Subject: Walking toy robot for our web shop

Hello,

We sell toys online under our own brand and want a battery walking robot with a toy gun for children of five and over. It should walk, turn its upper body right round, face forward again and walk on, with a voice, a shooting sound and lights flashing in face, chest and gun. The arms should stay where a child puts them. We expect to sell 100,000 a year.

It travels singly by post, in a carton measuring 330 mm high, 200 mm wide and 210 mm deep inside, and must survive a 1 m drop in it. With cells it should stay under 600 g. Most of our returns are robots with stripped drives because a child held the legs or body, so that must do no harm.

On a table it should walk at 40 mm/s or more, and it should stand on a 10 degree slope without falling. It runs on 3 V from cells sold everywhere, draws about 1.8 W and should play for two hours on a set. The cells must be shut in so that only a tool opens them, and no fastener may come away there.

ASTM F963 applies. Whatever a child can grip, feet included, must stand a 70 N pull, whichever part of the robot is held. An arm forced to the end of its travel must stand 1.8 N m.

The factory price should be US$9 or less without cells. The maker is a toy moulding firm with a hand assembly line. Its moulds can have two side slides at most, and no job on the line may rely on judging an angle by eye.

Please send us a design we can quote from.

Regards,
Purchasing

# The design

**1. What a child and a courier do to it**

At the 600 g limit the robot weighs 5.9 N, so walking is a light duty. Abuse sizes the parts: 70 N at a foot, 1.8 N m at an arm, a held leg or body, and a dropped carton. The carton and the slope limit height and stance. I choose 294 mm high and 177 mm wide over the shoulder caps.

**2. Everything electrical sits above the waist**

The upper body turns without end in one direction. A motor in the hips would need sliding contacts for its leads, and a second motor for the waist would add a gearbox to a US$9 toy. So one size 130 can motor, the cells and the board sit in the torso. A steel spindle carries the drive down through a hollow 20 mm waist pivot, and no wire crosses the waist.

**3. Feet that roll instead of lifting**

Lifted feet look more lifelike. But the soles are 56 mm wide on legs 64 mm apart, so the waist axis lies 4 mm outside each sole, and every step would have to rock the body sideways. I keep both feet down on rollers that turn forward only, so the leg that swings back pushes the body ahead.

Two eccentrics with 1.75 mm throw, set 180 degrees apart, work in forks 12.5 mm from the hip rod. This gives asin(1.75/12.5) = 8 degrees each way. With 100 mm legs a crank turn moves the robot 4 × 100 × sin 8° = 56 mm. A bar behind each leg lever makes a parallelogram that keeps the sole level.

**4. Walking and turning without a sliding gear**

A shifting gear needs a cam and a fork, and can jam tooth on tooth. Instead the spindle gear drives a timing wheel at 12:36.

- For two thirds of its turn the wheel's rim lies in a hollow shoe on a ring gear and locks the torso to the hips. The robot makes four strides.
- In the last third a toothed sector rolls the torso round the ring gear once, at 36:12. The ratios cancel, so spindle and legs stand still.
- The sector's broad first tooth enters only where the ring gear lacks a tooth, so the torso always ends facing forward.

**5. One millinewton-metre, geared down 138 to 1**

The motor gives 1 mN m at 8,000 rpm. Stages of 10:36, 10:40, 10:48 and 12:48 make 276:1 to the spindle gear, and a 24:12 bevel pair halves that to 138:1 at the crank.

- Speed: 8,000/138 = 58 strides a minute, or 58 × 56/60 = 54 mm/s while walking.
- Torque: 1 mN m × 276 × 0.9⁴ = 0.18 N m at the spindle gear. The crank gets half of that less the bevel pair's friction, about 0.085 N m.
- Push at the foot: 0.085 N m/1.75 mm × 12.5/100 = 6 N. Drag of half the weight at the 600 g limit is 3 N.

Two things protect the teeth. A spring-loaded clutch slips when legs or body are held. A sprung detent between ring gear and hips lets go at an estimated 0.2 N m when a child twists the torso; its single notch catches again facing forward. Steel shafts run greased in moulded holes. At these speeds ball bearings would only add cost.

**6. A leg that must take 70 N**

A foot pulled forward turns the crank to dead centre. Then 70 × 100/12.5 = 560 N bears on the fork and 630 N on the hip rod.

- The 5 mm hip rod sees 630 × 9.2 mm/12.3 mm³ = 470 MPa at its tube's mouth, and the 3 mm crankshaft 560 × 3.45/2.65 = 730 MPa. Soft pin steel would bend, so both are 23MnB4, tempered to 38 HRC.
- The lever is an acetal H section with 18 mm hubs. The loaded front prong is 10 mm thick where it clears the crankshaft's tube; the rest of the fork is 6 mm, and two pockets leave a 3 mm web.
- The levelling bar is 2 × 4 mm steel and buckles at π² × 200,000 × 2.67/100² = 530 N.

The painted leg shells only clothe the lever.

**7. Heels for the slope**

I estimate the mass centre at 160 mm up. On 10 degrees it moves 160 × tan 10° = 28 mm. That is past the rear rollers, 22 mm behind the waist axis, so the robot settles 2.6 degrees further back onto its heels, and the shift grows to 160 × tan 12.6° = 36 mm. The heel stands 44 mm behind the axis, which leaves 8 mm for raised arms and a torso turned about.

Facing downhill, free rollers would let the robot roll away: the slope pulls with 5.9 N × sin 10° = 1.0 N, and the heel rollers then carry hardly any weight. So a coil spring on each toe axle draws one wheel against the edge of its opening in the sole with 4 N. I assume a friction of 0.2, about 5 mm from the axis at the wheel and 1.6 mm at the spring. The two toe axles then hold 2 × 4 × 0.2 × (5 + 1.6)/7 = 1.5 N at the tyres. Only one foot rolls at a time, so this costs the drive about 0.8 N of the 3 N that it has to spare. These faces stay free of grease.

**8. Arms, head and gun that stay on**

Hollow 12 mm shoulder pegs are trapped between the torso halves, and a squeezed rubber ring holds the pose. A sector on each peg meets a block in the back at 110 degrees forward and 45 back. At 1.8 N m the contact carries about 1.8/0.0122 = 148 N on 6.8 mm², or 22 MPa. Ears, crown cap and gun tip have flanges trapped behind the shells, so a pull on ears or crown cap doesn't rely on glue. The gun's halves, which trap its tip, are held by one screw and glue. A moulded peg through the gun's tang pins it in the fist.

**9. Power, sound and leads**

At 0.6 A, AAA cells would last little over an hour, so two AA cells lie in the back. The door's M2 screw is held by a washer and goes into a brass insert. A 3 A slide switch breaks the positive lead, and a 1.1 A resettable fuse guards the board. The 27 mm speaker sounds through the mouth. Leads of 26 AWG go up the neck and through the right shoulder peg to the gun; notched ribs keep the switch's leads off the gears. The chest lamp stands on the board, so the chest comes off without a lead.

**Making 100,000 a year**

- Shells, frame and gearbox: moulded ABS, mostly 1.5 to 1.6 mm thick, with mostly 0.6 to 1.5 degrees of draft. Both legs share one pair of shell halves and one foot, which saves moulds.
- Lenses: clear red polystyrene.
- Gears and levers: moulded acetal. The lever's hubs are drilled in a jig so that they lie parallel.
- Cranks and detent: nylon.
- Pins and shafts: cold headed, with knurls where they are pressed in.
- Bars, pawls and contacts: stamped. Tyres and friction rings: moulded rubber.
- Motor pinion: brass, turned and hobbed, pressed on the plain 2 mm shaft.
- Bought: motor, switch, speaker, lamps, plugs, screws, the door's insert and washer, and cells.

**Assembly and service**

1. Press the pins into the gearbox base and put in ring gear and spindle. Close the hip frame round them and press on the cranks; flats set their angle.
2. Load the gears from above, close the gearbox, and fit motor and board.
3. Lay the axles in the soles, squeezing the toe axle's spring. Build each leg on its foot, slide it onto the standing rods, and close the belt, whose ribs keep it there.
4. Fit the back, lay the robot on it, and add head and arms.
5. Plug in the leads and screw on the chest. Its rib keeps the motor down in a drop.
6. Put in the cells, close the door and try every function.

For service, four screws free the chest and give access to board and motor.

**Check against the brief**

- Carton, 330 × 200 × 210 mm: met, 294 × 177 × 182 mm at the widest stride, arms down, facing forward.
- Mass: estimated at 460 g, perhaps 525 g; to be weighed.
- 3 V: met, two 1.5 V cells in series. About 1.8 W: estimated at 3 V × 0.6 A; to be measured with the toe springs in.
- 40 mm/s: 54 mm/s without slip; to be tested, as it depends on how well the thin pawls hold.
- 10 degree slope: to be tested all ways round. Facing downhill, the toe springs hold an estimated 1.5 N against a pull of 1.0 N, at some cost in current; this rests on an assumed friction.
- Two hours, 1 m drop, held legs or body, ASTM F963 as a whole: to be tested.
- 70 N at a foot, hips held: missed by my estimate. The fork's root is the weak spot, at an estimated 90 MPa locally, and acetal yields at about 65 MPa. The crankshaft's tube and the belt's screw post leave no room for a thicker root, so the front prong must be deeper towards the front, by an amount still to be worked out, and then tested.
- 70 N at a foot, torso held, or on head, arms or gun, hips held: missed. The foot puts 70 × 121 mm = 8.5 N m on the waist, which I expect to take a set from about 25 N there, or 3 N m. A sideways pull at the tip of the raised gun puts 70 × 202 mm = 14.1 N m on it. This is the price of a short, hollow pivot. Pivot and flange must be wider and thicker, to carry well over 14.1/3 = 4.7 times as much, as the 25 N is a guess, and then tested; their size is to be worked out together with the torso's floor, and may take room from the gearbox.
- With the torso held, 70 N on head, arms, ears, crown, gun and the arm caps, which only glue holds; 1.8 N m on an arm: to be tested.
- Arms that stay put: to be tested.
- Turning: provided. Voice, shooting sound and three lights: speaker and lamps are drawn, but the board in the model still lacks its voice chip, transistors and fuse. They must be placed, and the sounds chosen, before the board can be quoted.
- Cell cover: only a screwdriver opens it; the washer's hold on the loosened screw is to be tested.
- Two slides a mould: met. The feet, the arms' inner halves, the ears and the crown cap need two, and no other piece more.
- No angles by eye: missed at the crown cap. Its oval crest must lie fore and aft, but its neck is round; neck and hole need a key, such as the ears' oval. The two lamp plugs are alike, but one transistor drives all the lamps, so a swap does no harm. An axle laid in the wrong way round would no longer be kept from rolling back by its pawl, so a notched rib in the sole lets its bare side down but not its collar. A second rib keeps the sprung toe axle out of the heel's place. The jig that presses on the ratchets takes their saw teeth only one way up, and the final test must catch any that still roll back. It must also catch a toe axle without its spring, which fits all the same.
- US$9: not costed. One motor, moulded bearings and shared leg parts serve it.

The model that follows doesn't yet have the changes to waist, fork and crown cap. Please order no moulds until all three are redrawn. The toe springs' hold can be settled on the first samples, but before any robot is sold.

design.py (build123d, millimetres) builds the pieces and their assembly, and ends with product, the parts list, where each made piece names the folder of its shop programs. Its other words: bodies: what moves as one, the first standing still; joins: how the copies of a body hold; joints: a tree, each at 0 in the pose drawn; flexible: thin and springy; stops: copies that meet at the end of a range; loops: pins that close a linkage; couples: gears, screws, belts and cables; followers: pushed along until they touch; rolls: how it runs on the floor; cables: drawn only; order: each copy with the way it comes from, and how far; show: about six seconds of the product at work; along: threaded on before the wire is fixed; pushed: stays until it is moved on; bends: pressed aside as the other moves; yearly: how many are made in a year; spec: the ratings, loads, sizes and flows of such a product; drives: what moves each axis; tools: tool points with their payload. Part 1 of 4:

FILE: design.py
"""Battery walking toy robot"Sonic" HK-707A, a 3 V walking and turning toy robot. It faces -y, and its left is +x.

Shells keep the robot's own heights; small pieces are built round their own axis.
"""

import math
from bisect import bisect
from functools import cache, partial
from itertools import accumulate

from build123d import *


# ---------------------------------------------------------------- mouldings and screws
WALL, RIB, DRAFT, RIB_DRAFT, PLAY, LEAD_IN = 1.6, 1.3, 1.0, 0.6, 0.2, 0.4
LIMB_WALL = 1.5  # arms and legs
SCREW, SMALL_SCREW = (2.6, 8), (2.2, 6.5)
DOOR_SCREW, DOOR_SCREW_HEAD, DOOR_SINK_D, DOOR_SCREW_NECK = (2, 10), 3.8, 4.4, (1.5, 6.5)  # captive M2, head as ISO 7046; the neck's diameter and where the thread begins
RETAINER, INSERT = (4.5, 1.45, 0.5), (3, 4)  # a push-on washer that grips the door screw's neck, and the brass insert that the screw goes into
PILOT_D, CLEAR_D, SMALL_PILOT_D, SMALL_CLEAR_D, PILOT_DEPTH = 2.05, 2.9, 1.7, 2.4, 20
BOSS_D, WELL_D, WELL_BORE, SPIGOT, WELL_FLOOR = 5.2, 8.2, 5.5, 1.0, 1.6
THROUGH = 45  # ribs and posts are drawn this far from the seam, and end at the skin
FRONT, BACK = 1, -1  # halves that part on Plane.XZ
OUTER, INNER = 1, -1  # halves that part on Plane.YZ, named as on the left arm

# ---------------------------------------------------------------- axes and pose
WAIST_POSE, CRANK_POSE = -12, 15
LEG_X, HIP_Z, ANKLE_Z = 32, 128, 28
CRANK_Z, THROW = 138.4, 1.75
HIP_Y, BAR_Y, BAR_RISE = -7, 9.5, 1.5  # the body's weight stays between the lever's and the bar's pivots, so both keep to one side of their play
ARM_X, SHOULDER_Z, ARM_UP, ARM_BACK = 67.3, 211, 110, 45

# ---------------------------------------------------------------- head; rows: height, half width, front, back, fullness
CRANIUM = [(240, 19, 17, 17, 2.3), (245, 24, 22, 22, 2.3), (252, 27, 25.5, 25, 2.3), (261, 28.5, 27, 27, 2.2), (270, 27.3, 25.5, 26, 2.2), (278, 23.5, 21, 22, 2.1), (284, 18.5, 16, 17, 2), (287.5, 14.5, 13, 13.5, 2)]
JAW = [(237, 19, 19, 17, 2.6), (239, 24.5, 25, 21, 2.7), (244, 28.5, 29, 25, 2.8), (251, 30, 31, 27.5, 2.8), (259, 30.5, 30.5, 29, 2.7), (266, 30.3, 29, 28.5, 2.6), (274, 28.5, 26, 26.5, 2.5)]
MASK_EDGE = [(0, 260), (6, 259.6), (11, 257.8), (16, 255.5), (20, 258), (23.5, 265), (27, 270), (34, 271)]
NAPE_EDGE = [(0, 251), (12, 252), (22, 260), (27, 269), (34, 271)]
TEMPLE, EAR_X, EAR_Z = [(20, 20.5), (28, 18), (33, 14.5), (36.5, 10.3)], 36.5, 260.5
VISOR_Z, VISOR, BEZEL, BEZEL_H, VISOR_SEAT, VISOR_BALL = 270.5, (33, 16), (38.5, 21), 0.9, 15.5, (26.8, 262, 26.8)
MOUTH, MOUTH_W, MOUTH_EDGE = [(-7, 247.5, 10), (0, 247.8, 12.5), (7, 247.5, 10)], 3, 0.5
CROWN_D, CROWN_H, CROWN_NECK, CREST_W = 30, 6, 19, 9
EAR_D, EAR_TIP_D, EAR_H, EAR_NECK, EAR_RIBS = 19, 13, 7.5, (12, 15), (-3.2, 3.2)
ANTENNA_X, ANTENNA_D, ANTENNA_TIP_D, ANTENNA_FOOT, ANTENNA_H = 4.2, 4.4, 3.2, 11.5, 24.5
NECK_PEG, HEAD_SCREWS, HEAD_JOINT = (20, 15), [(-18, 249), (18, 249)], 12
SPEAKER_Y, SPEAKER_Z, SPEAKER_D, SPEAKER_RIM, SPEAKER_NOTCH = 12, 264, 27, 2.2, (5.6, 6.5)  # in the back of the head; it sounds through the mouth
LATTICE, LATTICE_W, LATTICE_H, LATTICE_LINES, LENS_WALL = 4, 0.7, 0.4, 7, 1.6
LENS_FLANGE, LENS_FLANGE_T, LED_TUBE_D, LED_SOCKET_D, LED_DEPTH = 2.6, 1.4, 7.6, 5.25, 8.4  # the socket takes a 5 mm (T-1 3/4) LED

# ---------------------------------------------------------------- torso
TORSO = [(147.1, 45, 31, 30.5, 2.7), (153, 44.5, 31, 30.5, 2.7), (161, 42.5, 32, 31, 2.8), (168, 41.5, 34, 31, 3), (175, 43, 37.5, 32, 3.6), (183, 48, 41, 34, 4.4), (193, 51, 43, 35.5, 5), (205, 51.5, 42.5, 35.5, 5),
         (214, 51.5, 39, 35.5, 5), (222, 51.2, 31.5, 34, 4.6), (229, 50.5, 21.5, 27, 4), (234, 48, 11, 15, 3.4), (236, 44, 4.5, 4.5, 3)]
TIER, WELT_W, WELT_H, WELT_X = 1.1, 2.2, 0.8, 28
CHEST_EDGE = [(0, 170.5), (6, 171.5), (14, 175), (22, 177.5), (34, 176), (56, 173)]
BELLY_EDGE = [(0, 160), (6, 161), (14, 164.5), (22, 167), (32, 167.5), (56, 167)]
FLANK_RIBS, FLANK_EDGE = (168.5, 161.5), [(19, 154), (36, 180), (60, 180), (60, 154)]  # the flanks lie sunk between the belly's V and the waistband
COLLAR_W, COLLAR_Z, COLLAR_R = 39, 219, 9
NECK_D, NECK_Z = 34, 236.8
NECK_T, NECK_WALL = 3, 2.5  # the torso's roof, the head's floor and the peg between them are thicker than the shells
LUG_X, LUG_W, LUG_T, LUG_Z = 38.5, 8, 3.2, 244.5
LENS_Z, LENS, LENS_SEAT, LENS_BALL = 205.3, (31, 15), 35.5, (60, 193, 43.8)
SLOT_X, SLOT_Z, SLOT, SLOT_PANE_Y, WINDOW_EDGE = (-34, -24, 24, 34), 199.5, (5, 17), {24: 40.4, 34: 39.2}, 0.7
PANE_WALL, WING_BRIDGE = 1.2, 7  # the slots' red panes are moulded in one with the chest lens
STUD_PITCH, STUD_Z, STUD_R, STUD_TOP = 12.4, 191, 6, 44.8
TORSO_SCREWS = [(-39, 226.5, 9), (39, 226.5, 9), (-37.5, 182.5, 20), (37.5, 182.5, 20)]  # x, z, how far ahead of the seam they join
WAIST_D, WAIST_FLANGE_D, WAIST_Z, WAIST_FLANGE, WAIST_TOP, WAIST_RIBS = 20, 30, 146.9, (151.2, 153.2), 158.4, (-8, 0, 8)
PEG_D, PEG_BORE, PEG_FLANGE_D, PEG_FLANGE_X, PEG_RIBS, PEG_RIB_T = 12, 8.4, 20, (44.3, 46.2), (-5.4, 0, 5.4), 1.8
PEG_LUG_R, STOP_T = 14, 4.2  # a sector on each peg meets one block in the back at both ends of the swing
RING_T, RING_W, RING_GAP, RING_X, RING_SQUEEZE = 2.5, 2.6, 1.5, 47.9, (0.1, 0.35)  # a split rubber ring, squeezed by the peg and by the ribs, holds the arm's pose
PACK, PACK_Z, PACK_Y = (68, 50), 201.5, 37.4  # the raised back round the cell bay
BAY_X, BAY_Z, BAY_FLOOR, BAY_WALL, CELL_PITCH = 28.4, 204.5, 20.7, 1.5, 15  # for two IEC R6 (AA) cells, 14.5 x 50.5
CELL_D, CELL_L, CELL_Y = 14.3, 50.3, 28
DOOR_W, DOOR_Z, DOOR_T, DOOR_SCREW_Z, DOOR_TABS, DOOR_SLIDE = 60, (181.5, 220), 1.6, 185, (-14, 14), 2.4
DOOR_POCKET = (5, 4.7)  # width and depth; the drawn-back screw and its washer slide in it with the door
TAB_W, TAB_T, TAB_REACH, GRIP_Z, GRIP_RIB, GRIP_PITCH, GRIP_RIBS = 8, 1.3, 2, 210.5, (18, 1.2), 2.6, 4  # the door's tabs and thumb grip
CONTACT_T, CONTACT_W, BRIDGE_W, CONTACT_H, PIP_D, PIP_H, TAG, CONTACT_RIB = 0.3, 12, 30, 14.6, 2.2, 1, (3, 5), (0.8, 1.9)
SWITCH_AT, SWITCH_Y, SWITCH_PAD, SWITCH_PAD_Y, SWITCH_HOLES, SWITCH_TRAVEL = (11, 167), 25.6, (28.6, 12), 33.6, 19, 3
SWITCH_PLATE, SWITCH_BODY, SWITCH_TAGS = (23.5, 6.7, 0.5), (12.7, 6.7, 6.4), (4.7, 2.5)  # 3 A panel slide switch; pitch and length of its tags
COMB_X, COMB_Y, COMB_Z, COMB_H = (-7, 7), (17.8, 21.2), 181, 5  # notched ribs keep the switch's leads off the gears

# ---------------------------------------------------------------- gearbox
MODULE, SHIFT, BACKLASH, PRESSURE_ANGLE = 0.5, 0.3, 0.1, 20
PINION, FIRST_WHEEL, CLUTCH_WHEEL, THIRD_WHEEL, THIRD_PINION, SPINDLE_WHEEL = 10, 36, 40, 48, 12, 48
TIMING_MODULE, TIMING_PINION, TIMING_WHEEL, SECTOR_BACKLASH, FIRST_TOOTH_RELIEF = 0.8, 12, 36, 0.2, 0.25
BEVEL_MODULE, CROWN_TEETH, CRANK_TEETH, BEVEL_FACE, BEVEL_SHIFT = 0.8, 24, 12, 3.6, 0.2
PIN_D, SHAFT_D, SEAT_STEP = 2, 3, 0.4  # a knurled seat stands so much above its shaft, and so is the first thing that its bore touches
RUN, CLOSE_RUN, GRIP, POST_GRIP = 0.15, 0.1, 0.06, 0.03  # play of a running hole, and of one that sets a mesh or a leg; how tight knurls sit in acetal and in ABS
GEAR_RIM, GEAR_WEB, HUB_D, POST_D = 2.4, 1.6, 6, 4.8
PLATE, PLATE_T, LOWER_Z, UPPER_Z, PLATE_RIB_X, PLATE_NOTCH_Y, CHEST_RIB_X, PLATE_EAR = (64, 34), 1.6, 159, 191, 29, 15, 18.5, 4.2
PILLARS = [(-22, -19), (28.5, 3), (-7, 14)]
RING_Z, TIMING_Z, SPINDLE_GEAR_Z, THIRD_GEAR_Z, LONG_PINION_Z, CLUTCH_Z, FIRST_GEAR_Z, MOTOR_PINION_Z = 160.7, 160.8, 170, 174.2, 175.2, 181.8, 181.5, 185
SHOE_R, SHOE_T, RING_TEETH_TOP, RING_HUB_D, RING_HUB_L = 9, 2.3, 7.8, 14, 8.5
SHOE_SINK = 0.9  # the shoe's hollow goes on into the hub, so that the lock rim clears it wherever the ring gear stands in its end play
WHEEL_ROOM = (0.4, 0.7)  # beside and above the third wheel, where the spindle's bearing is relieved for it
LOCK_R, LOCK_H, LOCK_LEAD, SECTOR_TOP, TIMING_H = 13, 3.2, 1, 8.7, 13.2
SPINDLE_PINION_L, SPINDLE_GEAR_H, THIRD_PINION_L, THIRD_GEAR_H = 4.5, 8.5, 4.7, 7.1
CLUTCH_T, FIRST_GEAR_H, MOTOR_PINION_L, MOTOR_PINION_LEAD = 2.5, 6, 4, 0.2
MOTOR_PINION_BORE = 1.98  # bored, tight on the motor's 2 mm shaft
SPINDLE_D, SPINDLE_TIP_D, SPINDLE_TOP, SPINDLE_HEX, SPINDLE_HEX_Z, HEX_FLOAT = 4, 2.5, 192.4, 3.4, (172.7, 178), 0.8
SPINDLE_COLLAR_D, SPINDLE_COLLAR_Z, COLLAR_T = 7.5, 147.9, 1.2
GEAR_PIN_L, GEAR_PIN_SEAT, TIMING_PIN_L, TIMING_PIN_SEAT, CLUTCH_SHAFT_Z, CLUTCH_COLLAR_Z, CLUTCH_SHAFT_L = 15, 5, 24, 3.8, 171.3, 189.6, 22
DETENT_Z, DETENT_D, DETENT_L, DETENT_TUBE_D, DETENT_FLOOR, NOTCH_R = 155, 4, 8, 6.6, 24.4, 5.1
MOTOR_D, MOTOR_FLATS, MOTOR_L = 20, 15, 25  # size 130 can motor
BOARD, BOARD_AT, BOARD_Z, BOARD_T, BOARD_HOLES = (40, 30), (-15, 0), 197.6, 1.6, [(-12.5, 0), (8.5, 0)]
LEAD_D, LED_PITCH, LED_HOLE, CHEST_LAMP_Y = 1, 2.54, 0.9, -12.5
# JST series: pitch, width beyond the pins, front and back of the body, height bare and with the plug, pin
PLUG_SERIES = {"PH": (2, 3.9, -2.8, 1.7, 6, 8, 0.5), "XH": (2.5, 4.9, -3.4, 2.35, 7, 9.8, 0.64)}
# place, series, ways and hole; only the two lamps' plugs are alike
SOCKETS = {"supply": ((-12.5, 10.5), "XH", 2, 1), "motor": ((-2.5, 10.5), "XH", 3, 0.95), "speaker": ((11, 10.5), "PH", 3, 0.75),
           "gun lamp": ((-11, -10.5), "PH", 2, 0.75), "visor lamp": ((2, -10.5), "PH", 2, 0.75)}

# ---------------------------------------------------------------- belt and hip frame
BELT = [(124, 44.8, 27, 27, 4.2), (134, 44.6, 26.8, 26.8, 4.2), (142, 44.3, 26.5, 26.5, 4.2), (145, 43.3, 25.5, 25.5, 4.2), (146.6, 41.3, 23.5, 23.5, 4.2)]
BUCKLE_W, BUCKLE_Z, BUCKLE_H, BUCKLE_Y, BUTTON_D = 22, 134.6, 20, 29.6, 10
FRAME_X, FRAME_Y, FRAME_Z, FRAME_ROOF = 12, 16, 116.5, 145.7
BELT_SCREWS, FRAME_SCREWS, TONGUE_Z, BELT_RIB_X = [(-40.5, 137), (40.5, 137)], [(-10.5, 136), (10.5, 136)], (139, 140.6), 7
CRANK_TUBE_D, HIP_TUBE_D, BAR_TUBE_D, TUBE_WEB = 9.4, 8, 5.8, 1.8  # the frame's bearing tubes and the webs between them
HIP_ROD_D, ROD_COLLAR, ROD_SEAT_L = 5, 1.6, 4  # both rods are pressed into the left half of the frame up to a collar so much larger
CRANK_X, CRANK_D, CRANK_L, CRANK_FLAT = 28.9, 8.6, 6.3, (0.5, 4)  # an eccentric; depth and length of the flat that clocks it
LEVER_Y, LEVER_DEPTH, LEVER_FLANGE, LEVER_WEB, LEVER_TAPER = (-5.5, 6.5), (9, 13.2), 2.4, 1.8, 12  # H section: front and back, depth at ankle and hip
HIP_HUB_D, ANKLE_HUB_D, LEVER_HUB, FORK_T = 8.6, 6.6, 18, 6
FORK = [(6, 11.5), (15.1, 6.6)]  # the back prong's outer edge up to the tip that both prongs have, along and across the line from the hip to the crankshaft
FORK_HEEL = [(-5, 121), (-8.5, 124.5), (-10.6, 126.5), (-16.6, 138.7)]  # the front prong's outer edge, from the shank round the hub
FORK_RIM, FORK_RIM_T = [(-18, 145), (-6.8, 145), (-6.8, 137.5), (-4.4, 134.2), (-0.8, 134.2), (-0.8, 120), (-18, 120)], 10  # the front prong is thicker where it clears the crank's tube
FORK_POCKETS, FORK_WEB = [[(-13.6, 137.5), (-9.2, 139.7), (-8.4, 133.2), (-10.5, 131.4)], [(-2.3, 129.8), (3.9, 130.6), (4.1, 119.8), (-2.3, 127.2)]], 3
LEG_SCREWS = [(0.5, 104), (0.5, 47)]
BAR_T, BAR_W, BAR_EYE, BAR_X, ANKLE_HEAD = 2, 4, 7.2, 3.2, (5, 1)  # the bar lies BAR_X inboard of the leg's middle

# ---------------------------------------------------------------- leg; rows: height, back, front, half width, fullness
LEG = [(23.5, -23, 21, 27, 2.6), (32, -24.5, 22.5, 27.8, 2.6), (46, -25, 23.5, 28, 2.6), (56, -24.5, 23.5, 27.6, 2.5), (66, -21.5, 21.5, 24, 2.4), (76, -17.5, 18.5, 18.3, 2.3), (82, -16, 17.5, 15.5, 2.4),
       (90, -16, 17, 15.5, 2.4), (99, -17, 16.5, 17, 2.4), (108, -16.5, 15.5, 15.8, 2.4), (116, -16, 13.5, 13.5, 2.4), (123, -15.5, 10.5, 10, 2.4)]
SHIN = [(47, -1, 24.4, 17.3, 4), (56, -1, 24.4, 17, 4), (66, -1, 22.4, 15.5, 4), (76, -1, 19.3, 13.6, 4), (83, -1, 18.2, 12, 4)]  # a raised panel on each side of the knee plate
BEAD_Z, BEAD_W, BEAD_H = 57, 3.6, 1.4
INSTEP = [(-40, 49.5), (-17, 49.5), (-11, 46), (-9, 38), (-9, 10), (-40, 10)]
KNEE_BOSS, ANKLE_BOSS = (1, 84.5, 6.5, 19.5), (0, 30, 7, 29.3)  # y, z, ball radius, height over the seam
KNEE_Y, KNEE_Z, KNEE_TILT, KNEE_W, KNEE_L, KNEE_TAB = -11, 86.5, 8, 20, 44, (7, 2.4, 1.5)
KNEE_END = [(22, 2.5, 5.5, 2.6), (21, 5, 7.3, 2.6), (19, 7.5, 8.8, 2.8), (15, 9.6, 10.2, 3), (9, 10, 10.8, 3)]
KNEE = [*((-s, -w, w, h, n) for s, w, h, n in KNEE_END), (0, -10, 10, 11, 3), *((s, -w, w, h, n) for s, w, h, n in KNEE_END[::-1])]
KNEE_LINES = (1.5, -5)

# ---------------------------------------------------------------- foot
FOOT_W, TOE_Y, FOOT_R = 56, -51.5, 20
HEEL_Y = 44  # long enough to stand on 10 degrees with the torso turned about and the arms out
SOLE_Z, SOLE_T, SOLE_TOP, FOOT_TOP, FOOT_SLOPE, FOOT_EDGE = 1, 1.6, 5, 20.5, 4.5, 9
BLOCK_W, BLOCK_ARC, BLOCK_TOP, SADDLE_Z, SADDLE_Y = 22, [(-39, 26), (-34, 37.5), (-22, 44)], 44, 34, 17
NUT_Y, NUT_Z, NUT_SOCKET, NUT_WASHER, NUT_HEXAGONS = -19, 33, 3, (13.2, 11.6), [(16.4, 9.2), (18.8, 8)]  # reach and width; they only step down, for the slides
BLOCK_CHAMFER = 0.8
AXLES, WHEEL_D, WHEEL_X, RIM_D, RIM_FLANGE, TYRE_W, AXLE_RIB_X = (-32, 22), 14, 13.8, 11, 0.9, 4.6, 11.8
TYRE_STRETCH = 0.5
RATCHET_TEETH, RATCHET_R, RATCHET_W, PAWL, PAWL_REACH, PAWL_Z, PAWL_SEAT = 12, (3, 4.1), 4, (4.6, 17, 0.15), 14, 10.25, (7, 4.4, 0.8)
FOOT_SCREWS, AXLE_RIB_L = [(-18, -6), (18, -6)], 7
AXLE_KEYS = (2.5,), (2.5, -8)  # where notched ribs stand under the toe's and the heel's axle; they let its bare wire down, but not its collar or a toe spring

# ---------------------------------------------------------------- arm
SHOULDER = [(188, -13, 14, 9, 3), (190, -17.5, 18.5, 12.3, 3.2), (195, -20.5, 21, 14.2, 3.5), (205, -21.3, 21.5, 14.6, 3.6), (218, -20.5, 20.5, 14.6, 3.6), (227, -16.5, 16.5, 13.6, 3.4), (233, -10.5, 10.5, 10.3, 3), (235.5, -4.5, 4.5, 4.5, 2.6)]
PAULDRON_Z, PAULDRON_R, PAULDRON = 205, 17, 0.7
UPPER_ARM = [(156, -13, 14, 11.5, 2.6), (170, -14, 17, 12.3, 2.6), (184, -14, 17.5, 12.5, 2.6), (196, -14, 17.5, 12.5, 2.6)]
ELBOW, FOREARM_DIP = (0, 153), 16
FOREARM = [(-18, -4.5, 4.5, 4.5, 2.4), (-16, -9.5, 9.5, 8.5, 2.5), (-10, -15.5, 15.5, 13, 2.7), (0, -18.5, 19, 15, 2.9), (12, -18, 18.5, 15.2, 2.9), (24, -16, 16.5, 14.6, 2.7), (34, -14, 14, 13.4, 2.6), (48, -12, 12, 12, 2.5)]
CUFFS, CUFF_W, CUFF_H = (24, 29, 34), 2.2, 0.7
BALL, BALL_R = (-19, 173), 10
CROOK, CROOK_R = (-15.5, 166), 7  # cores out the crook under the ball
BUMPS = {OUTER: [(-2, 185.5, 7, 17), (-2, 173, 7, 17)], INNER: [(-2, 175, 7, 15.3)]}
FIST_AT, FIST_DIP = {"left": (-51.5, 138), "right": (-54, 135.5)}, {"left": 58, "right": 40}
FIST = [(-19, -6, 6, 5, 2.5), (-17.5, -12, 11.5, 10.5, 2.5), (-13, -17, 15.5, 15, 2.6), (-5, -19, 17, 17, 2.6), (5, -19, 17, 17, 2.6), (13, -17, 15.5, 15, 2.6), (17.5, -12, 11.5, 10.5, 2.5), (19, -6, 6, 5, 2.5)]
FINGERS, FINGER_W, FINGER_H, FINGER_END = (-12, -4, 4, 12), 7.8, 1.5, {OUTER: 5, INNER: -2}
THUMB = [(-13, -11, -7, 8, 2.2), (-9, -13.5, -3, 16, 2.6), (-2, -14, -3, 18.6, 2.8), (6, -13.5, -4, 18.4, 2.8), (11, -12.5, -5.5, 16, 2.6), (14, -11, -8, 8, 2.2)]
CAP_D, CAP_H, CAP_SPIGOT, PAD_X, PEG_PAD_D = 28, 5.5, 10, 15.6, 29
CAPS, ARM_SCREWS = [(0, SHOULDER_Z), (-3, 151.5)], [(0, 227), (-31, 144)]

# ---------------------------------------------------------------- gun; u runs from the guard to the muzzle, v is down
GUN_AT, GUN_DIP = (-93.5, 154), 30
GUARD, GUARD_T, GUARD_EDGE, BARREL_D, BARREL_L, TIP_D, TIP_END = (34, 29), 3.6, 1, 19, 14.5, 12.8, 33
RECEIVER, RECEIVER_W = [(-1, -6), (-27, -7.5), (-41, -7.5), (-41, 13), (-20, 13), (-1, 8.5)], 16
SIGHT, SIGHT_W = [(-31.5, -5), (-33, -12.5), (-37, -12.5), (-37.5, -5)], 17.5
SIDE_PLATE, SIDE_PLATE_W = [(-35.5, -9.5), (-42.5, 11), (-24, 10)], 20
SIDE_PLATE_RIM, RAIL, RAIL_W, SCREW_RING = (1.4, 18.4), [(-2, 5.4), (-27, 8.6), (-27, 11), (-2, 7.8)], 17.6, (7.6, 0.4)
GUN_RIBS, KNOB_U, KNOB_V, KNOB_D, GUN_SCREW = [-7 - 2.6 * i for i in range(8)], -48, -0.5, 16, (-33.5, 3.5)
TANG_U, TANG_END, TANG_T, TANG_PEG, TANG_PEG_D, TANG_RIB = (-33, -19), 34, 4, (-25.4, 28), 5.6, 1.9
TIP_FLANGE_U, TIP_FLANGE_D, GUN_LAMP_U = (11.3, 12.5), 14.3, 8.8
ARM_WAY, GUN_WAY = [(3, 202), (8, 180), (6, 156), (-12, 143), (-30, 136.5), (-42, 133.5)], [(-31, 39), (-30, 33), (-29.8, 25), (-26, 12), (-16, 3), (-5, 0)]  # the gun's leads


# ================================================================ modelling aids
def lean(height, angle=DRAFT):
    return abs(height) * math.tan(math.radians(angle))


def polar(r, angle, about=(0, 0)):
    return about[0] + r * math.cos(math.radians(angle)), about[1] + r * math.sin(math.radians(angle))


def bearing_to(a, b):
    return math.degrees(math.atan2(b[1] - a[1], b[0] - a[0]))


def frame(plane, at=(0, 0), angle=0):
    """The same plane with its origin at `at` and its x turned by angle."""
    return Plane(plane.from_local_coords(at), plane.x_dir * math.cos(math.radians(angle)) + plane.y_dir * math.sin(math.radians(angle)), plane.z_dir)


UPRIGHT_XZ, UPRIGHT_YZ = frame(Plane.XZ, angle=90), frame(Plane.YZ, angle=90)


def smooth(rows, count=240):
    """Close rows on curves that pass through the given ones and never overshoot them."""
    steps = [math.hypot(b[0] - a[0], max(abs(v - u) for u, v in zip(a[1:4], b[1:4]))) for a, b in zip(rows, rows[1:])]
    rates = [[(v - u) / h for u, v in zip(a, b)] for a, b, h in zip(rows, rows[1:], steps)]
    slopes = [rates[0], *([2 * p * q / (p + q) if p * q > 0 else 0 for p, q in zip(a, b)] for a, b in zip(rates, rates[1:])), rates[-1]]
    starts, out = [0, *accumulate(steps)], []
    for i in range(count + 1):
        k = min(bisect(starts, s := starts[-1] * i / count) - 1, len(steps) - 1)
        t, h = (s - starts[k]) / steps[k], steps[k]
        out.append([(1 + 2 * t) * (1 - t) ** 2 * a + t * (1 - t) ** 2 * h * p + t * t * (3 - 2 * t) * b + t * t * (t - 1) * h * q for a, b, p, q in zip(rows[k], rows[k + 1], slopes[k], slopes[k + 1])])
    return out


def row_at(rows, s):
    k = min(max(bisect(rows, s, key=lambda r: r[0]), 1), len(rows) - 1)
    t = min(max((s - rows[k - 1][0]) / (rows[k][0] - rows[k - 1][0]), 0), 1)
    return [s, *(a + t * (b - a) for a, b in zip(rows[k - 1][1:], rows[k][1:]))]


def inset(rows, wall, ends):
    """The rows moved in by wall, square to the skin. ends: how far the first and the last move along."""
    first, last, way = rows[0][0] + ends[0], rows[-1][0] - ends[1], math.copysign(1, wall)
    ball, out = [polar(abs(wall), a) for a in range(0, 181, 10)], []
    for r in rows:
        s = first + (r[0] - rows[0][0]) * (last - first) / (rows[-1][0] - rows[0][0])
        near = [(row_at(rows, s + along), across) for along, across in ball]
        out.append([s, *(sign * way * min(way * sign * q[i] - across for q, across in near) for i, sign in ((1, -1), (2, 1), (3, 1))), row_at(rows, s)[4]])
    return out


def arch(row, side, base, slope, shear, spans=16):
    """One section of a half body: from edge to edge on the parting plane, leaning in by the draft."""
    s, lo, hi, high, power = row
    mid, half_width, high = (lo + hi) / 2, (hi - lo) / 2, high - base
    tilt, fine = min(slope * high, 0.5 * half_width), []
    for k in range(401):
        t = k * math.pi / 400
        rise = math.sin(t) ** (2 / power) if 0 < k < 400 else 0
        fine.append((s + shear * (base + high * rise), mid + (half_width - tilt * rise) * math.copysign(abs(math.cos(t)) ** (2 / power), math.cos(t)), side * (base + high * rise)))
    run = [0, *accumulate(math.dist(a, b) for a, b in zip(fine, fine[1:]))]
    measured = [[d, *p] for d, p in zip(run, fine)]
    points = [Vector(*row_at(measured, run[-1] * k / spans)[1:]) for k in range(spans + 1)]
    ways = [Vector(shear * way * high, -tilt, side * way * high).normalized() * (run[-1] / spans) for way in (1, -1)]
    return Wire([Edge.make_spline(points, ways, parameters=list(range(spans + 1)), scale=False), Edge.make_line(points[-1], points[0])])


def half(rows, at, side, wall=0.0, open_ends=(False, False), sections=22, base=0.0):
    """Half of a flowing body through rows (along, from, to, height, fullness), on one side of the plane `at`. With wall: the room inside it."""
    fine = smooth(rows)
    if wall:
        fine = inset(fine, wall, [-abs(wall) * 0.6 if o else wall for o in open_ends])
    run = [0, *accumulate(math.hypot(b[0] - a[0], max(abs(v - u) for u, v in zip(a[1:4], b[1:4]))) for a, b in zip(fine, fine[1:]))]
    rows = [row_at([[d, *r] for d, r in zip(run, fine)], run[-1] * k / (sections - 1))[1:] for k in range(sections)]
    wires = []
    for k, row in enumerate(rows):
        a, b = rows[max(k - 1, 0)], rows[min(k + 1, sections - 1)]
        steep = min(math.hypot(1, max(abs(b[1] - a[1]), abs(b[2] - a[2])) / (b[0] - a[0])), 3)
        wires.append(at * arch(row, side, base, lean(steep, 1.5), lean(1) * (1 - 2 * k / (sections - 1))))
    return Solid.make_loft(wires)


def facing(rows, side):
    """Rows of the front or the back half of a body that is alike left and right."""
    return [(z, -w, w, front if side == FRONT else back, n) for z, w, front, back, n in rows]


def drafted(outline, plane, h0, h1, draft=DRAFT):
    """A prism from height h0 to h1 over the plane. outline(grow) gives its section, which grows by the draft on the way."""
    return Solid.make_loft([plane.offset(h) * outline(grow) for h, grow in ((h0, 0), (h1, math.copysign(lean(h1 - h0, abs(draft)), draft)))], ruled=True)


def block(plane, u0, u1, v0, v1, h0, h1, draft=DRAFT):
    return drafted(lambda g: Wire.make_polygon([(u0 - g, v0 - g), (u1 + g, v0 - g), (u1 + g, v1 + g), (u0 - g, v1 + g)]), plane, h0, h1, draft)


def oval(plane, at, size, h0, h1, draft=DRAFT):
    return drafted(lambda g: Pos(*at) * Wire([Edge.make_ellipse(size[0] / 2 + g, size[1] / 2 + g)]), plane, h0, h1, draft)


def prism(sketch, plane, h0, h1, draft=DRAFT):
    """A sketch of lines and arcs, extruded from h0 to h1; it grows by the draft on the way."""
    with BuildPart() as body:
        extrude(plane.offset(h0) * sketch.face(), amount=abs(h1 - h0), dir=plane.z_dir * math.copysign(1, h1 - h0), taper=-draft)
    return body.part


def polygon(points):
    with BuildSketch() as sketch:
        turning = sum(a[0] * b[1] - b[0] * a[1] for a, b in zip(points, [*points[1:], points[0]]))
        Polygon(*(points if turning > 0 else points[::-1]), align=None)
    return sketch.sketch


def slot(at, width, length, angle=90):
    with BuildSketch() as sketch:
        with Locations(at):
            SlotOverall(length, width, rotation=angle)
    return sketch.sketch


def hexagon(across, at=(0, 0), angle=0):
    with BuildSketch() as sketch:
        with Locations(at):
            RegularPolygon(across / 2, 6, major_radius=False, rotation=angle)
    return sketch.sketch


def rounded(at, width, height, radius):
    with BuildSketch() as sketch:
        with Locations(at):
            RectangleRounded(width, height, radius)
    return sketch.sketch


def post(plane, at, d, h0, h1, draft=DRAFT):
    """A round post or core pin, d across at h0."""
    place = Plane(plane.from_local_coords((*at, h0)), plane.x_dir, plane.z_dir * math.copysign(1, h1 - h0))
    if not draft:
        return Solid.make_cylinder(d / 2, abs(h1 - h0), place)
    return Solid.make_cone(d / 2, d / 2 + math.copysign(lean(h1 - h0, abs(draft)), draft), abs(h1 - h0), place)


def turned(profile, plane=Plane.XY, side=0):
    """Points (along, radius) revolved about the plane's x; with side, only the half on that side of it."""
    return Solid.revolve(plane * polygon(profile).face(), 180 if side else 360, Axis(plane.origin, plane.x_dir * (side or 1)))


def bump(plane, side, u, v, r, top, wall=0.0):
    """A round swelling whose top stands at that height."""
    at = Plane(plane.from_local_coords((u, v, side * (top - r))), plane.x_dir, plane.z_dir * side)
    return Solid.make_sphere(r - wall, at, angle1=0)


def beyond(edge, side, way, shift=0.0, reach=60):
    """All that lies above (way 1) or below (-1) a curved edge across the front or back, with draft."""
    points = [(x, z + way * shift) for x, z in [*((-x, z) for x, z in edge[:0:-1]), *edge]]
    far = points[0][1] + way * 100
    outline = Wire([Edge.make_spline([Vector(p) for p in points]), *Wire.make_polygon([points[-1], (points[-1][0], far), (points[0][0], far), points[0]], close=False).edges()])
    return Solid.extrude(Plane.XZ.offset(-2 * side) * Face(outline), Vector(0, -side * reach, way * lean(reach, 3)))


def depth_of(form, plane, side, at):
    """How far the skin stands from the parting plane at that place."""
    start = plane.from_local_coords((*at, 0))
    return max((point - start).dot(plane.z_dir * side) for point, _ in form.find_intersection_points(Axis(start, plane.z_dir * side)))


def hollow(outside, room, ribs=()):
    """A shell: the outside, less the room that its ribs and bosses leave free."""
    with BuildPart() as free:
        add(room)
        for rib in ribs:
            add(rib, mode=Mode.SUBTRACT)
    with BuildPart() as shell:
        add(outside)
        add(free.part, mode=Mode.SUBTRACT)
    return shell.part


def screw_post(plane, side, at, takes_head, joint=0.0):
    """The boss that a screw bites in, or the well that takes its head. They meet at `joint`, measured into the boss's half."""
    if takes_head:
        return post(plane, at, WELL_D, -side * joint, side * THROUGH, RIB_DRAFT)
    return post(plane, at, BOSS_D, side * (joint - SPIGOT), side * THROUGH, RIB_DRAFT)


def finish_screw_post(outside, plane, side, at, takes_head, joint=0.0):
    """Adds what stands past the seam, and cores the post."""
    tip = -joint if takes_head else joint - SPIGOT
    if tip < 0:
        add(post(plane, at, WELL_D if takes_head else BOSS_D, side * tip, 0, RIB_DRAFT))
    if takes_head:
        add(post(plane, at, BOSS_D + 0.2, side * (tip + SPIGOT), side * (tip - 0.1), 8), mode=Mode.SUBTRACT)
        add(post(plane, at, CLEAR_D, side * tip, side * (tip + 4), 0), mode=Mode.SUBTRACT)
        add(post(plane, at, WELL_BORE, side * (tip + SPIGOT + WELL_FLOOR), side * 60, RIB_DRAFT), mode=Mode.SUBTRACT)
    else:
        floor = min(min(depth_of(outside, plane, side, polar(1.2, a, at)) for a in (0, 90, 180, 270)) - 1.6, tip + PILOT_DEPTH)
        add(post(plane, at, PILOT_D + 0.08, side * (tip - 0.2), side * floor, -RIB_DRAFT), mode=Mode.SUBTRACT)


def screw_place(plane, boss_side, at, joint=0.0):
    """Where the screw's head bears."""
    return Location(Plane(plane.from_local_coords((*at, boss_side * (joint - SPIGOT - WELL_FLOOR))), plane.x_dir, plane.z_dir * -boss_side))


def spun(profile):
    """Points (radius, height) revolved about z."""
    with BuildPart() as body:
        with BuildSketch(Plane.XZ):
            add(polygon(profile))
        revolve(axis=Axis.Z)
    return body.part


def tooth_flank(teeth, module, shift, root, tip, backlash=BACKLASH):
    """Radius and half angle of three points on an involute flank."""
    pitch, angle = module * teeth / 2, math.radians(PRESSURE_ANGLE)
    base, involute = pitch * math.cos(angle), lambda a: math.tan(a) - a
    middle = (module * (math.pi / 2 + 2 * shift * math.tan(angle)) - backlash / 2) / (2 * pitch) + involute(angle)
    start = max(base, root)
    return [(r, math.degrees(middle - involute(math.acos(base / r)))) for r in (start, (start + tip) / 2, tip)]


def tooth_edges(flank, root, at=0.0):
    """One tooth, from root to root."""
    up, down = [polar(r, at - a) for r, a in flank], [polar(r, at + a) for r, a in flank[::-1]]
    edges = [Edge.make_three_point_arc(*up), Edge.make_line(up[-1], down[0]), Edge.make_three_point_arc(*down)]
    if flank[0][0] > root + 1e-6:
        edges = [Edge.make_line(polar(root, at - flank[0][1]), up[0]), *edges, Edge.make_line(down[-1], polar(root, at + flank[0][1]))]
    return edges


def shift_of(teeth):
    """Pinions are shifted out, wheels in by as much."""
    return SHIFT if teeth < 17 else -SHIFT


def tip_radius(teeth, module=MODULE):
    return module * (teeth / 2 + 1 + shift_of(teeth))


def root_radius(teeth, module=MODULE):
    return tip_radius(teeth, module) - 2.25 * module


def toothed(root, teeth, back=None):
    """An outline of teeth, each (flank, angle), joined along the root; a sector is closed through the point `back`."""
    edges = []
    for (flank, at), (next_flank, next_at) in zip(teeth, [*teeth[1:], teeth[0]]):
        a, b = polar(root, at + flank[0][1]), polar(root, next_at - next_flank[0][1])
        edges += [*tooth_edges(flank, root, at), *(Wire.make_polygon([a, back, b], close=False).edges() if back and next_at < at else [Edge.make_line(a, b)])]
    return Face(Wire(edges))


@cache
def spur(teeth, module=MODULE, first=0.0, missing=None):
    """A spur gear's outline, with a tooth at the angle `first`."""
    root = root_radius(teeth, module)
    flank = tooth_flank(teeth, module, shift_of(teeth), root, tip_radius(teeth, module))
    return toothed(root, [(flank, first + k * 360 / teeth) for k in range(teeth) if k != missing])


def add_teeth(teeth, z0, z1, *kind):
    extrude(Plane.XY.offset(z0) * spur(teeth, *kind), amount=z1 - z0)


def add_bore(d, z0, z1, lead=0.25):
    """A hole along z with a lead-in at both mouths."""
    add(spun([(0, z0), (d / 2 + lead, z0), (d / 2, z0 + lead), (d / 2, z1 - lead), (d / 2 + lead, z1), (0, z1)]), mode=Mode.SUBTRACT)


def add_lead_in(plane, at, d, mouth, way):
    """A chamfer round a hole's mouth; way points out of the hole."""
    add(post(plane, at, d, mouth - way * LEAD_IN, mouth + way * 0.05, 45), mode=Mode.SUBTRACT)


def add_recess(r0, r1, face, floor):
    """Cores a wheel out between hub and rim."""
    add(spun([(r0, face), (r1, face), (r1 - 0.2, floor), (r0 + 0.2, floor)]), mode=Mode.SUBTRACT)


def bevel_teeth(teeth, mate):
    """Straight bevel teeth and their root cone about z, apex at the origin; they are trimmed to the blank."""
    cone, distance = math.atan2(teeth, mate), BEVEL_MODULE * math.hypot(teeth, mate) / 2
    pitch = distance * math.tan(cone)
    shift = math.copysign(BEVEL_SHIFT, mate - teeth)
    root, tip = pitch + (shift - 1.25) * BEVEL_MODULE, pitch + (shift + 0.9) * BEVEL_MODULE
    edges = tooth_edges(tooth_flank(2 * pitch / BEVEL_MODULE, BEVEL_MODULE, shift - 0.03, root, tip), root - 0.3)
    back = Plane((0, 0, distance / math.cos(cone)), (math.cos(cone), 0, -math.sin(cone)), (math.sin(cone), 0, math.cos(cone)))
    section = back * Wire([*edges, Edge.make_line(edges[-1] @ 1, edges[0] @ 0)])
    toe = 1 - BEVEL_FACE / distance
    tooth = Solid.make_loft([section.transform_geometry(Matrix([[k, 0, 0, 0], [0, k, 0, 0], [0, 0, k, 0], [0, 0, 0, 1]])) for k in (toe, 1.2)], ruled=True)
    r, _, z = back.from_local_coords((root, 0))
    with BuildPart() as wheel:
        add(spun([(0, z * (toe - 0.02)), (r * (toe - 0.02), z * (toe - 0.02)), (r * 1.3, z * 1.3), (0, z * 1.3)]))
        with PolarLocations(0, teeth):
            add(tooth)
    return wheel.part


# ================================================================ the skin: each form is the outside at wall 0, and the room inside at WALL
@cache
def head_form(side, wall=0.0):
    with BuildPart() as form:
        add(half(facing(JAW, side), UPRIGHT_XZ, side, wall, (False, True), 16))
        add(beyond(MASK_EDGE if side == FRONT else NAPE_EDGE, side, -1, wall), mode=Mode.INTERSECT)
        add(half(facing(CRANIUM, side), UPRIGHT_XZ, side, wall, sections=16))
        for way in (0, 180):
            with BuildSketch(axis := frame(Plane.XZ, (0, EAR_Z), way)):
                with BuildLine():
                    flank = Spline(*((x - wall * (x - TEMPLE[0][0]) / (EAR_X - TEMPLE[0][0]), r - wall) for x, r in TEMPLE))
                    Polyline(flank @ 1, (EAR_X - wall + 1, 0), (TEMPLE[0][0] - 8, 0), flank @ 0)
                make_face()
            temple = revolve(axis=Axis(axis.origin, axis.x_dir * side), revolution_arc=180, mode=Mode.PRIVATE)
            add(temple & block(axis, 0, EAR_X - wall - 0.05, -30, 30, -side, side * 30, -DRAFT))
    return form.part


def torso_tier(side, wall, k):
    """The torso's body k tiers in from the chest plate, with its bottom where it was."""
    first, *rest = facing(TORSO, side)
    return half([(first[0] - k * TIER, *first[1:]), *rest], UPRIGHT_XZ, side, wall + k * TIER, sections=26)


def flank(side, way, wall=0.0):
    with BuildSketch() as outline:
        add(polygon([(way * x, z) for x, z in FLANK_EDGE]))
        if wall:
            offset(amount=wall, kind=Kind.INTERSECTION)
    return prism(outline.sketch, Plane.XZ, -side, side * 45, DRAFT)


@cache
def torso_form(side, wall=0.0):
    level = lambda edge: edge if side == FRONT else [(x, edge[-2][1] - (edge[-2][1] - edge[-1][1]) * 0.4) for x, _ in edge]
    tier = lambda k: torso_tier(side, wall, k)
    collar = rounded((0, COLLAR_Z + 20), COLLAR_W + 2 * wall, 40 + 2 * wall, COLLAR_R + wall)
    with BuildPart() as form:
        add(tier(0) & beyond(level(CHEST_EDGE), side, 1, wall))
        add(prism(collar, Plane.XZ, -side, side * 50, 2), mode=Mode.SUBTRACT)
        add(tier(1) - [flank(side, way, wall) for way in (1, -1)])
        add(tier(2))
        if side == BACK:
            add(prism(rounded((0, PACK_Z), PACK[0] - 2 * wall, PACK[1] - 2 * wall, 6 - wall), Plane.XZ, wall - PACK_Y, -22, 4))
        roof = NECK_Z - wall * NECK_T / WALL
        add(turned([(220, 0), (220, NECK_D / 2 - wall), (roof - lean(NECK_D / 2, 1.5), NECK_D / 2 - wall), (roof, 0)], UPRIGHT_XZ, side))
    return form.part


@cache
def belt_form(side, wall=0.0):
    with BuildPart() as form:
        add(half(facing(BELT, side), UPRIGHT_XZ, side, wall, (True, False), 12))
    return form.part


@cache
def leg_form(side, wall=0.0):
    with BuildPart() as form:
        add(half(LEG, UPRIGHT_YZ, side, wall, (True, True), 26))
        add(half(SHIN, UPRIGHT_YZ, side, wall, (True, False), 8))
        add(bump(Plane.YZ, side, *KNEE_BOSS, wall))
    return form.part


def swelling(rows, middle, width, height):
    """Rows of a rounded band that stands round a body."""
    out = []
    for along, rise in ((-0.5, -0.3), (-0.38, 0.45), (-0.2, 0.87), (0, 1), (0.2, 0.87), (0.38, 0.45), (0.5, -0.3)):
        s, lo, hi, high, n = row_at(smooth(rows), middle + along * width)
        out.append((s, lo - rise * height, hi + rise * height, high + rise * height, n))
    return out


FOREARM_PLANE = frame(Plane.YZ, ELBOW, 180 + FOREARM_DIP)
GUN_PLANE = frame(Plane.YZ, GUN_AT, 180 + GUN_DIP)


def fist_plane(hand):
    """x runs across the fingers to the top of the fist, y to the knuckles."""
    return frame(Plane.YZ, FIST_AT[hand], 90 + FIST_DIP[hand])


@cache
def sleeve_form(side, wall=0.0):
    with BuildPart() as form:
        add(half(SHOULDER, UPRIGHT_YZ, side, wall, sections=18))
        add(half(UPPER_ARM, UPRIGHT_YZ, side, wall, (True, True), 6))
        add(half(FOREARM, FOREARM_PLANE, side, wall, (False, True), 18))
        with BuildSketch(axis := frame(Plane.YZ, BALL, 125)):
            Circle(BALL_R - wall)
            if not wall:
                with PolarLocations(BALL_R + 0.3, 3, 65, 50, endpoint=True):
                    RegularPolygon(0.8, 4, mode=Mode.SUBTRACT)
            Rectangle(2 * BALL_R + 2, BALL_R + 1, align=(Align.CENTER, Align.MIN), mode=Mode.INTERSECT)
        revolve(axis=Axis(axis.origin, axis.x_dir * side), revolution_arc=180)
        if wall:
            add(bump(Plane.YZ, side, *CROOK, CROOK_R, CROOK_R, wall))
        for swell in BUMPS[side]:
            add(bump(Plane.YZ, side, *swell, wall))
    return form.part


@cache
def arm_form(hand, side, wall=0.0):
    with BuildPart() as form:
        add(sleeve_form(side, wall))
        add(half(FIST, fist_plane(hand), side, wall, sections=16))
    return form.part


@cache
def arm_outside(hand, side):
    fist = fist_plane(hand)
    with BuildPart() as pauldron:
        add(half(SHOULDER, UPRIGHT_YZ, side, -PAULDRON, sections=18))
        add(block(Plane.YZ, -40, 40, 170, PAULDRON_Z, -side, side * 20, 2), mode=Mode.SUBTRACT)
        if side == OUTER:
            add(post(Plane.YZ, (0, PAULDRON_Z + 2), 2 * PAULDRON_R, 6, 20, 10), mode=Mode.SUBTRACT)
    with BuildPart() as arm:
        add(arm_form(hand, side))
        add(pauldron.part)
        for cuff in CUFFS:
            add(half(swelling(FOREARM, cuff, CUFF_W, CUFF_H), FOREARM_PLANE, side, sections=7))
        for finger in FINGERS:
            add(half(swelling(FIST, finger, FINGER_W, FINGER_H), fist, side, sections=7) & block(fist, -30, 30, FINGER_END[side], 30, -side, side * 25, -3))
        if side == INNER:
            add(half(THUMB, frame(fist, angle=90), side, sections=12))
            add(post(Plane.YZ, (0, SHOULDER_Z), PEG_PAD_D, -PAD_X, 3 - PAD_X, 5))
        else:
            for at in CAPS:
                add(post(Plane.YZ, at, CAP_D, PAD_X, PAD_X - 5, 5))
    return arm.part


@cache
def foot_form(wall=0.0):
    floor = SOLE_TOP - 2 * bool(wall)
    with BuildPart() as shoe:
        with BuildSketch(Plane.XY.offset(floor)):
            add(foot_plan(wall))
        extrude(amount=30, taper=3)
        split(bisect_by=Plane((0, 0, FOOT_TOP - wall), z_dir=(0, lean(1, FOOT_SLOPE), 1)), keep=Keep.BOTTOM)
        fillet(shoe.faces().sort_by(Axis.Z)[-1].edges(), FOOT_EDGE - wall)
    with BuildPart() as instep:
        (y0, z0), (y1, z1), (y2, z2) = BLOCK_ARC
        with BuildSketch(Plane.YZ):
            with BuildLine():
                rise = Line((y0 + wall - 0.6, 12), (y0 + wall, z0))
                arc = ThreePointArc(rise @ 1, (y1 + 0.75 * wall, z1 - 0.65 * wall), (y2, z2 - wall))
                Polyline(arc @ 1, (-11 - wall, BLOCK_TOP - wall), (-7 - wall, SADDLE_Z - wall), (SADDLE_Y - wall - 0.5, SADDLE_Z - wall), (SADDLE_Y - wall, 12), rise @ 0)
            make_face()
        extrude(amount=BLOCK_W, both=True)
        add(block(Plane.XY, wall - BLOCK_W / 2 - 0.5, BLOCK_W / 2 + 0.5 - wall, -60, 60, 0, 50, -DRAFT), mode=Mode.INTERSECT)
        if not wall:
            chamfer(instep.edges().filter_by(lambda edge: abs(edge.center().X) > 1 and edge.center().Y < BLOCK_ARC[2][0] + 6 and edge.center().Z > 13), BLOCK_CHAMFER)
    with BuildPart() as form:
        add([shoe.part, instep.part])
        for way in () if wall else (1, -1):
            add(post(Plane.YZ, (NUT_Y, NUT_Z), NUT_WASHER[1], way * NUT_WASHER[0], way * (BLOCK_W / 2 - 1), 2))
            for reach, across in NUT_HEXAGONS:
                add(prism(hexagon(across, (NUT_Y, NUT_Z), 30), Plane.YZ, way * reach, way * BLOCK_W / 2, 2))
            add(post(Plane.YZ, (NUT_Y, NUT_Z), NUT_SOCKET, way * (BLOCK_W / 2 + 0.5), way * BLOCK_W, 2), mode=Mode.SUBTRACT)
    return form.part


def foot_plan(inward=0.0):
    return rounded((0, (TOE_Y + HEEL_Y) / 2), FOOT_W - 2 * inward, HEEL_Y - TOE_Y - 2 * inward, FOOT_R - inward)


@cache
def gun_form(side, wall=0.0):
    with BuildSketch() as receiver:
        add(polygon(RECEIVER))
        if wall:
            offset(amount=-wall, kind=Kind.INTERSECTION)
    with BuildPart() as form:
        add(prism(receiver.sketch, Plane.XY, 0, side * (RECEIVER_W / 2 - wall), -3))
        r = BARREL_D / 2 - 0.8 - 0.8 * wall
        add(turned([(-8, 0), (-7.8, 4.8 - wall), (-2 + wall, 4.8 - wall), (-1.8 + wall, r), (BARREL_L - wall - 0.2, r), (BARREL_L - wall, 0)], side=side))
        add(block(Plane.XY, TANG_U[0] + wall, TANG_U[1] - wall, 8, TANG_END + wall, 0, side * (TANG_T - wall), -DRAFT))
    return form.part


# ================================================================ head
def grown(size, by):
    return size[0] + by, size[1] + by

def head_openings():
    """Neck, crown and ear holes, half in each shell."""
    return [oval(Plane.XY, (0, 0), grown(NECK_PEG, -2 * NECK_WALL), 228, 243, 0), post(Plane.XY, (0, 0), CROWN_NECK + PLAY, 282, 295, 0),
            *(oval(Plane.YZ, (0, EAR_Z), grown(EAR_NECK, PLAY), way * (EAR_X - 4), way * (EAR_X + 4), 0) for way in (1, -1))]


def speaker_seat():
    """A ring that takes the speaker's rim, with a notch below for its leads."""
    at, (width, depth) = (0, SPEAKER_Z), SPEAKER_NOTCH
    with BuildPart() as seat:
        add(post(Plane.XZ, at, SPEAKER_D + 2.4, -SPEAKER_Y, -35))
        add(post(Plane.XZ, at, SPEAKER_D + PLAY, -SPEAKER_Y - SPEAKER_RIM, 1 - SPEAKER_Y), mode=Mode.SUBTRACT)
        add(post(Plane.XZ, at, SPEAKER_D - 1, -SPEAKER_Y - 1, -36, -DRAFT), mode=Mode.SUBTRACT)
        add(block(Plane.XZ, -width / 2, width / 2, SPEAKER_Z - SPEAKER_D, SPEAKER_Z, -SPEAKER_Y - depth, 1 - SPEAKER_Y), mode=Mode.SUBTRACT)
    return seat.part


def head_half(side):
    with BuildPart() as outside:
        add(head_form(side))
        under = NECK_Z - NECK_T - 0.4
        add(oval(Plane.XY, (0, 0), NECK_PEG, under - 1, 238, 0) & block(Plane.XZ, -20, 20, 225, 240, 0, side * 20))
        add(oval(Plane.XY, (0, 0), grown(NECK_PEG, 5), under - 4, under + 1, 0) & block(Plane.XZ, -20, 20, under - NECK_WALL, under, 0, side * 20, -DRAFT))
        if side == FRONT:
            add(half(facing(CRANIUM, side), UPRIGHT_XZ, side, -BEZEL_H, sections=16) & oval(Plane.XZ, (0, VISOR_Z), grown(BEZEL, 2), 14, 32, -6))
    ribs = [screw_post(Plane.XZ, side, at, side == BACK, HEAD_JOINT) for at in HEAD_SCREWS]
    ribs.append(block(Plane.XZ, -NECK_D, NECK_D, NECK_Z - 2, JAW[0][0] + NECK_T, 0, side * THROUGH))
    if side == FRONT:
        ribs.append(oval(Plane.XZ, (0, VISOR_Z), grown(VISOR, 3), VISOR_SEAT, 35))
    else:
        ribs.append(speaker_seat())
    with BuildPart() as shell:
        add(hollow(outside.part, head_form(side, WALL), ribs))
        add(head_openings(), mode=Mode.SUBTRACT)
        for at in HEAD_SCREWS:
            finish_screw_post(head_form(side), Plane.XZ, side, at, side == BACK, HEAD_JOINT)
        if side == FRONT:
            add(oval(Plane.XZ, (0, VISOR_Z), grown(VISOR, 0.2), VISOR_SEAT - 1, 35, -RIB_DRAFT), mode=Mode.SUBTRACT)
            with BuildSketch(Plane.XZ.offset(24)):
                for x, z, length in MOUTH:
                    add(slot((x, z), MOUTH_W, length))
            extrude(amount=10, mode=Mode.SUBTRACT)
            mask = shell.faces().filter_by(lambda face: len(face.inner_wires()) >= len(MOUTH)).sort_by(lambda face: face.bounding_box().min.Y)[0]
            fillet([edge for wire in mask.inner_wires() for edge in wire.edges()], MOUTH_EDGE)
    return shell.part


def make_head_front():
    return head_half(FRONT)


def make_head_back():
    return head_half(BACK)


def lens_dome(z, seat, ball, inward):
    r, ball_z, top = ball
    return Solid.make_sphere(r - inward, Plane((0, ball_z - z, top - r - seat), (0, 0, -1), (1, 0, 0)))


def lens(size, z, seat, ball):
    """A red lens with a lattice, which is cemented on its seat from inside. It looks along +z."""
    dome = partial(lens_dome, z, seat, ball)
    with BuildPart() as lattice:
        for angle in (45, -45):
            with BuildSketch(Plane.XY.rotated((0, 0, angle))):
                with GridLocations(LATTICE, 0, LATTICE_LINES, 1):
                    Rectangle(LATTICE_W, 40)
            extrude(amount=15)
        add(oval(Plane.XY, (0, 0), grown(size, -2), -1, 16, 0), mode=Mode.INTERSECT)
        add(dome(LATTICE_H), mode=Mode.SUBTRACT)
    with BuildPart() as part:
        add(oval(Plane.XY, (0, 0), grown(size, -0.1), 0, 15, -DRAFT) & dome(0))
        add(oval(Plane.XY, (0, 0), grown(size, LENS_FLANGE), 0, -LENS_FLANGE_T, 0))
        add(oval(Plane.XY, (0, 0), grown(size, -2.8), -LENS_FLANGE_T, 15, -DRAFT) & dome(LENS_WALL), mode=Mode.SUBTRACT)
        add(lattice.part, mode=Mode.SUBTRACT)
    return part.part


def lamp_seat():
    r, ball_z, top = VISOR_BALL
    return round(top - r - VISOR_SEAT + math.sqrt((r - LENS_WALL) ** 2 - (VISOR_Z - ball_z) ** 2) - LED_DEPTH, 1)


def make_visor():
    dome = partial(lens_dome, VISOR_Z, VISOR_SEAT, VISOR_BALL)
    with BuildPart() as visor:
        add(lens(VISOR, VISOR_Z, VISOR_SEAT, VISOR_BALL))
        add(post(Plane.XY, (0, 0), LED_TUBE_D, lamp_seat(), 15) & dome(LENS_WALL / 2))
        add(post(Plane.XY, (0, 0), LED_SOCKET_D, lamp_seat(), 15, -RIB_DRAFT) & dome(LENS_WALL), mode=Mode.SUBTRACT)
    return visor.part


def pane(x, inward=0.0):
    """The boss that glazes one of the chest's slots, or the room inside it."""
    return prism(slot((x, SLOT_Z - LENS_Z), *grown(SLOT, -0.1 - 2 * inward)), Plane.XY, -LENS_FLANGE_T * bool(inward), SLOT_PANE_Y[abs(x)] - LENS_SEAT - inward, -DRAFT)


def make_chest_lens():
    inner, outer = SLOT_X[2:]
    with BuildPart() as glazing:
        with BuildSketch():
            Rectangle(2 * inner, WING_BRIDGE)
            for way in (1, -1):
                add(rounded((way * (inner + outer) / 2, SLOT_Z - LENS_Z), outer - inner + SLOT[0] + LENS_FLANGE, SLOT[1] + LENS_FLANGE, 3))
            Ellipse(LENS[0] / 2, LENS[1] / 2, mode=Mode.SUBTRACT)
        extrude(amount=-LENS_FLANGE_T)
        add(lens(LENS, LENS_Z, LENS_SEAT, LENS_BALL))
        add([pane(x) for x in SLOT_X])
        add([pane(x, PANE_WALL) for x in SLOT_X], mode=Mode.SUBTRACT)
    return glazing.part


def dome(d, height, rim=0.6):
    with BuildPart() as body:
        with BuildSketch(Plane.XZ):
            with BuildLine():
                Polyline((0, height), (0, 0), (d / 2, 0), (d / 2 - 0.05, rim))
                TangentArc((0, height), (d / 2 - 0.05, rim), tangent=(1, 0))
            make_face()
        revolve(axis=Axis.Z)
    return body.part


def crown_hollow():
    return spun([(0, -6), (CROWN_NECK / 2 - 1.3, -6), (CROWN_NECK / 2 - 1.5, 2.2), (4, CROWN_H - 2.2), (0, CROWN_H - 1.8)])


def make_crown_cap():
    with BuildPart() as cap:
        add(dome(CROWN_D, CROWN_H, 1))
        add(dome(CROWN_D - 1, CROWN_H + 0.6, 1) & spun([(0, 0.3), (20, 0.3), (20, 10), (0, 10)]) & oval(Plane.XY, (0, 0), (CREST_W * 2, CROWN_D - 4), 0, 10, -20))
        for way in (1, -1):
            add(block(Plane.XZ, -20, 20, -1, 0, 0, way * 20, RIB_DRAFT), mode=Mode.SUBTRACT)
        add(post(Plane.XY, (0, 0), CROWN_NECK, 1, -WALL - 1, 0))
        for way in (1, -1):
            add(post(Plane.XY, (0, 0), CROWN_NECK + 2.8, 0, -5, 0) & block(Plane.XZ, -20, 20, -WALL - 1.8, -WALL - 0.3, 0, way * 20, -RIB_DRAFT))
        add(crown_hollow(), mode=Mode.SUBTRACT)
    return cap.part


def ear_hollow():
    return oval(Plane.YZ, (0, 0), grown(EAR_NECK, -2.6), -6, EAR_H - 1.8, -6)


def make_ear():
    """Its axis is x, the antenna points up."""
    with BuildPart() as ear:
        add(turned([(0.1, 0), (0.3, EAR_D / 2), (1.2, EAR_D / 2), (EAR_H - 0.2, EAR_TIP_D / 2), (EAR_H, 0)]))
        add(oval(Plane.YZ, (0, 0), EAR_NECK, -WALL - 0.5, 0.5, 0))
        add(turned([(-WALL - 1.6, 0), (-WALL - 1.45, 8.2), (-WALL - 0.25, 8.2), (-WALL - 0.1, 0)]))
        stalk = Plane((ANTENNA_X, 0, 0), (0, 0, 1), (0, -1, 0))
        add(turned([(6, 0), (6, ANTENNA_D / 2 + 0.6), (ANTENNA_FOOT, ANTENNA_D / 2 + 0.5), (ANTENNA_FOOT + 0.1, ANTENNA_D / 2), (ANTENNA_H - 0.8, ANTENNA_TIP_D / 2), (ANTENNA_H, ANTENNA_TIP_D / 4), (ANTENNA_H, 0)], stalk))
        for z in EAR_RIBS:
            with BuildSketch(Plane.XY.offset(z)):
                with Locations((EAR_H - 2.2, 0)):
                    Ellipse(4.6, 7)
            rib = extrude(amount=2, both=True, mode=Mode.PRIVATE)
            add([rib & block(Plane.XZ, 3, 12, z - 0.9, z + 0.9, 0, way * 8, -2) for way in (1, -1)])
        add(ear_hollow(), mode=Mode.SUBTRACT)
    return ear.part
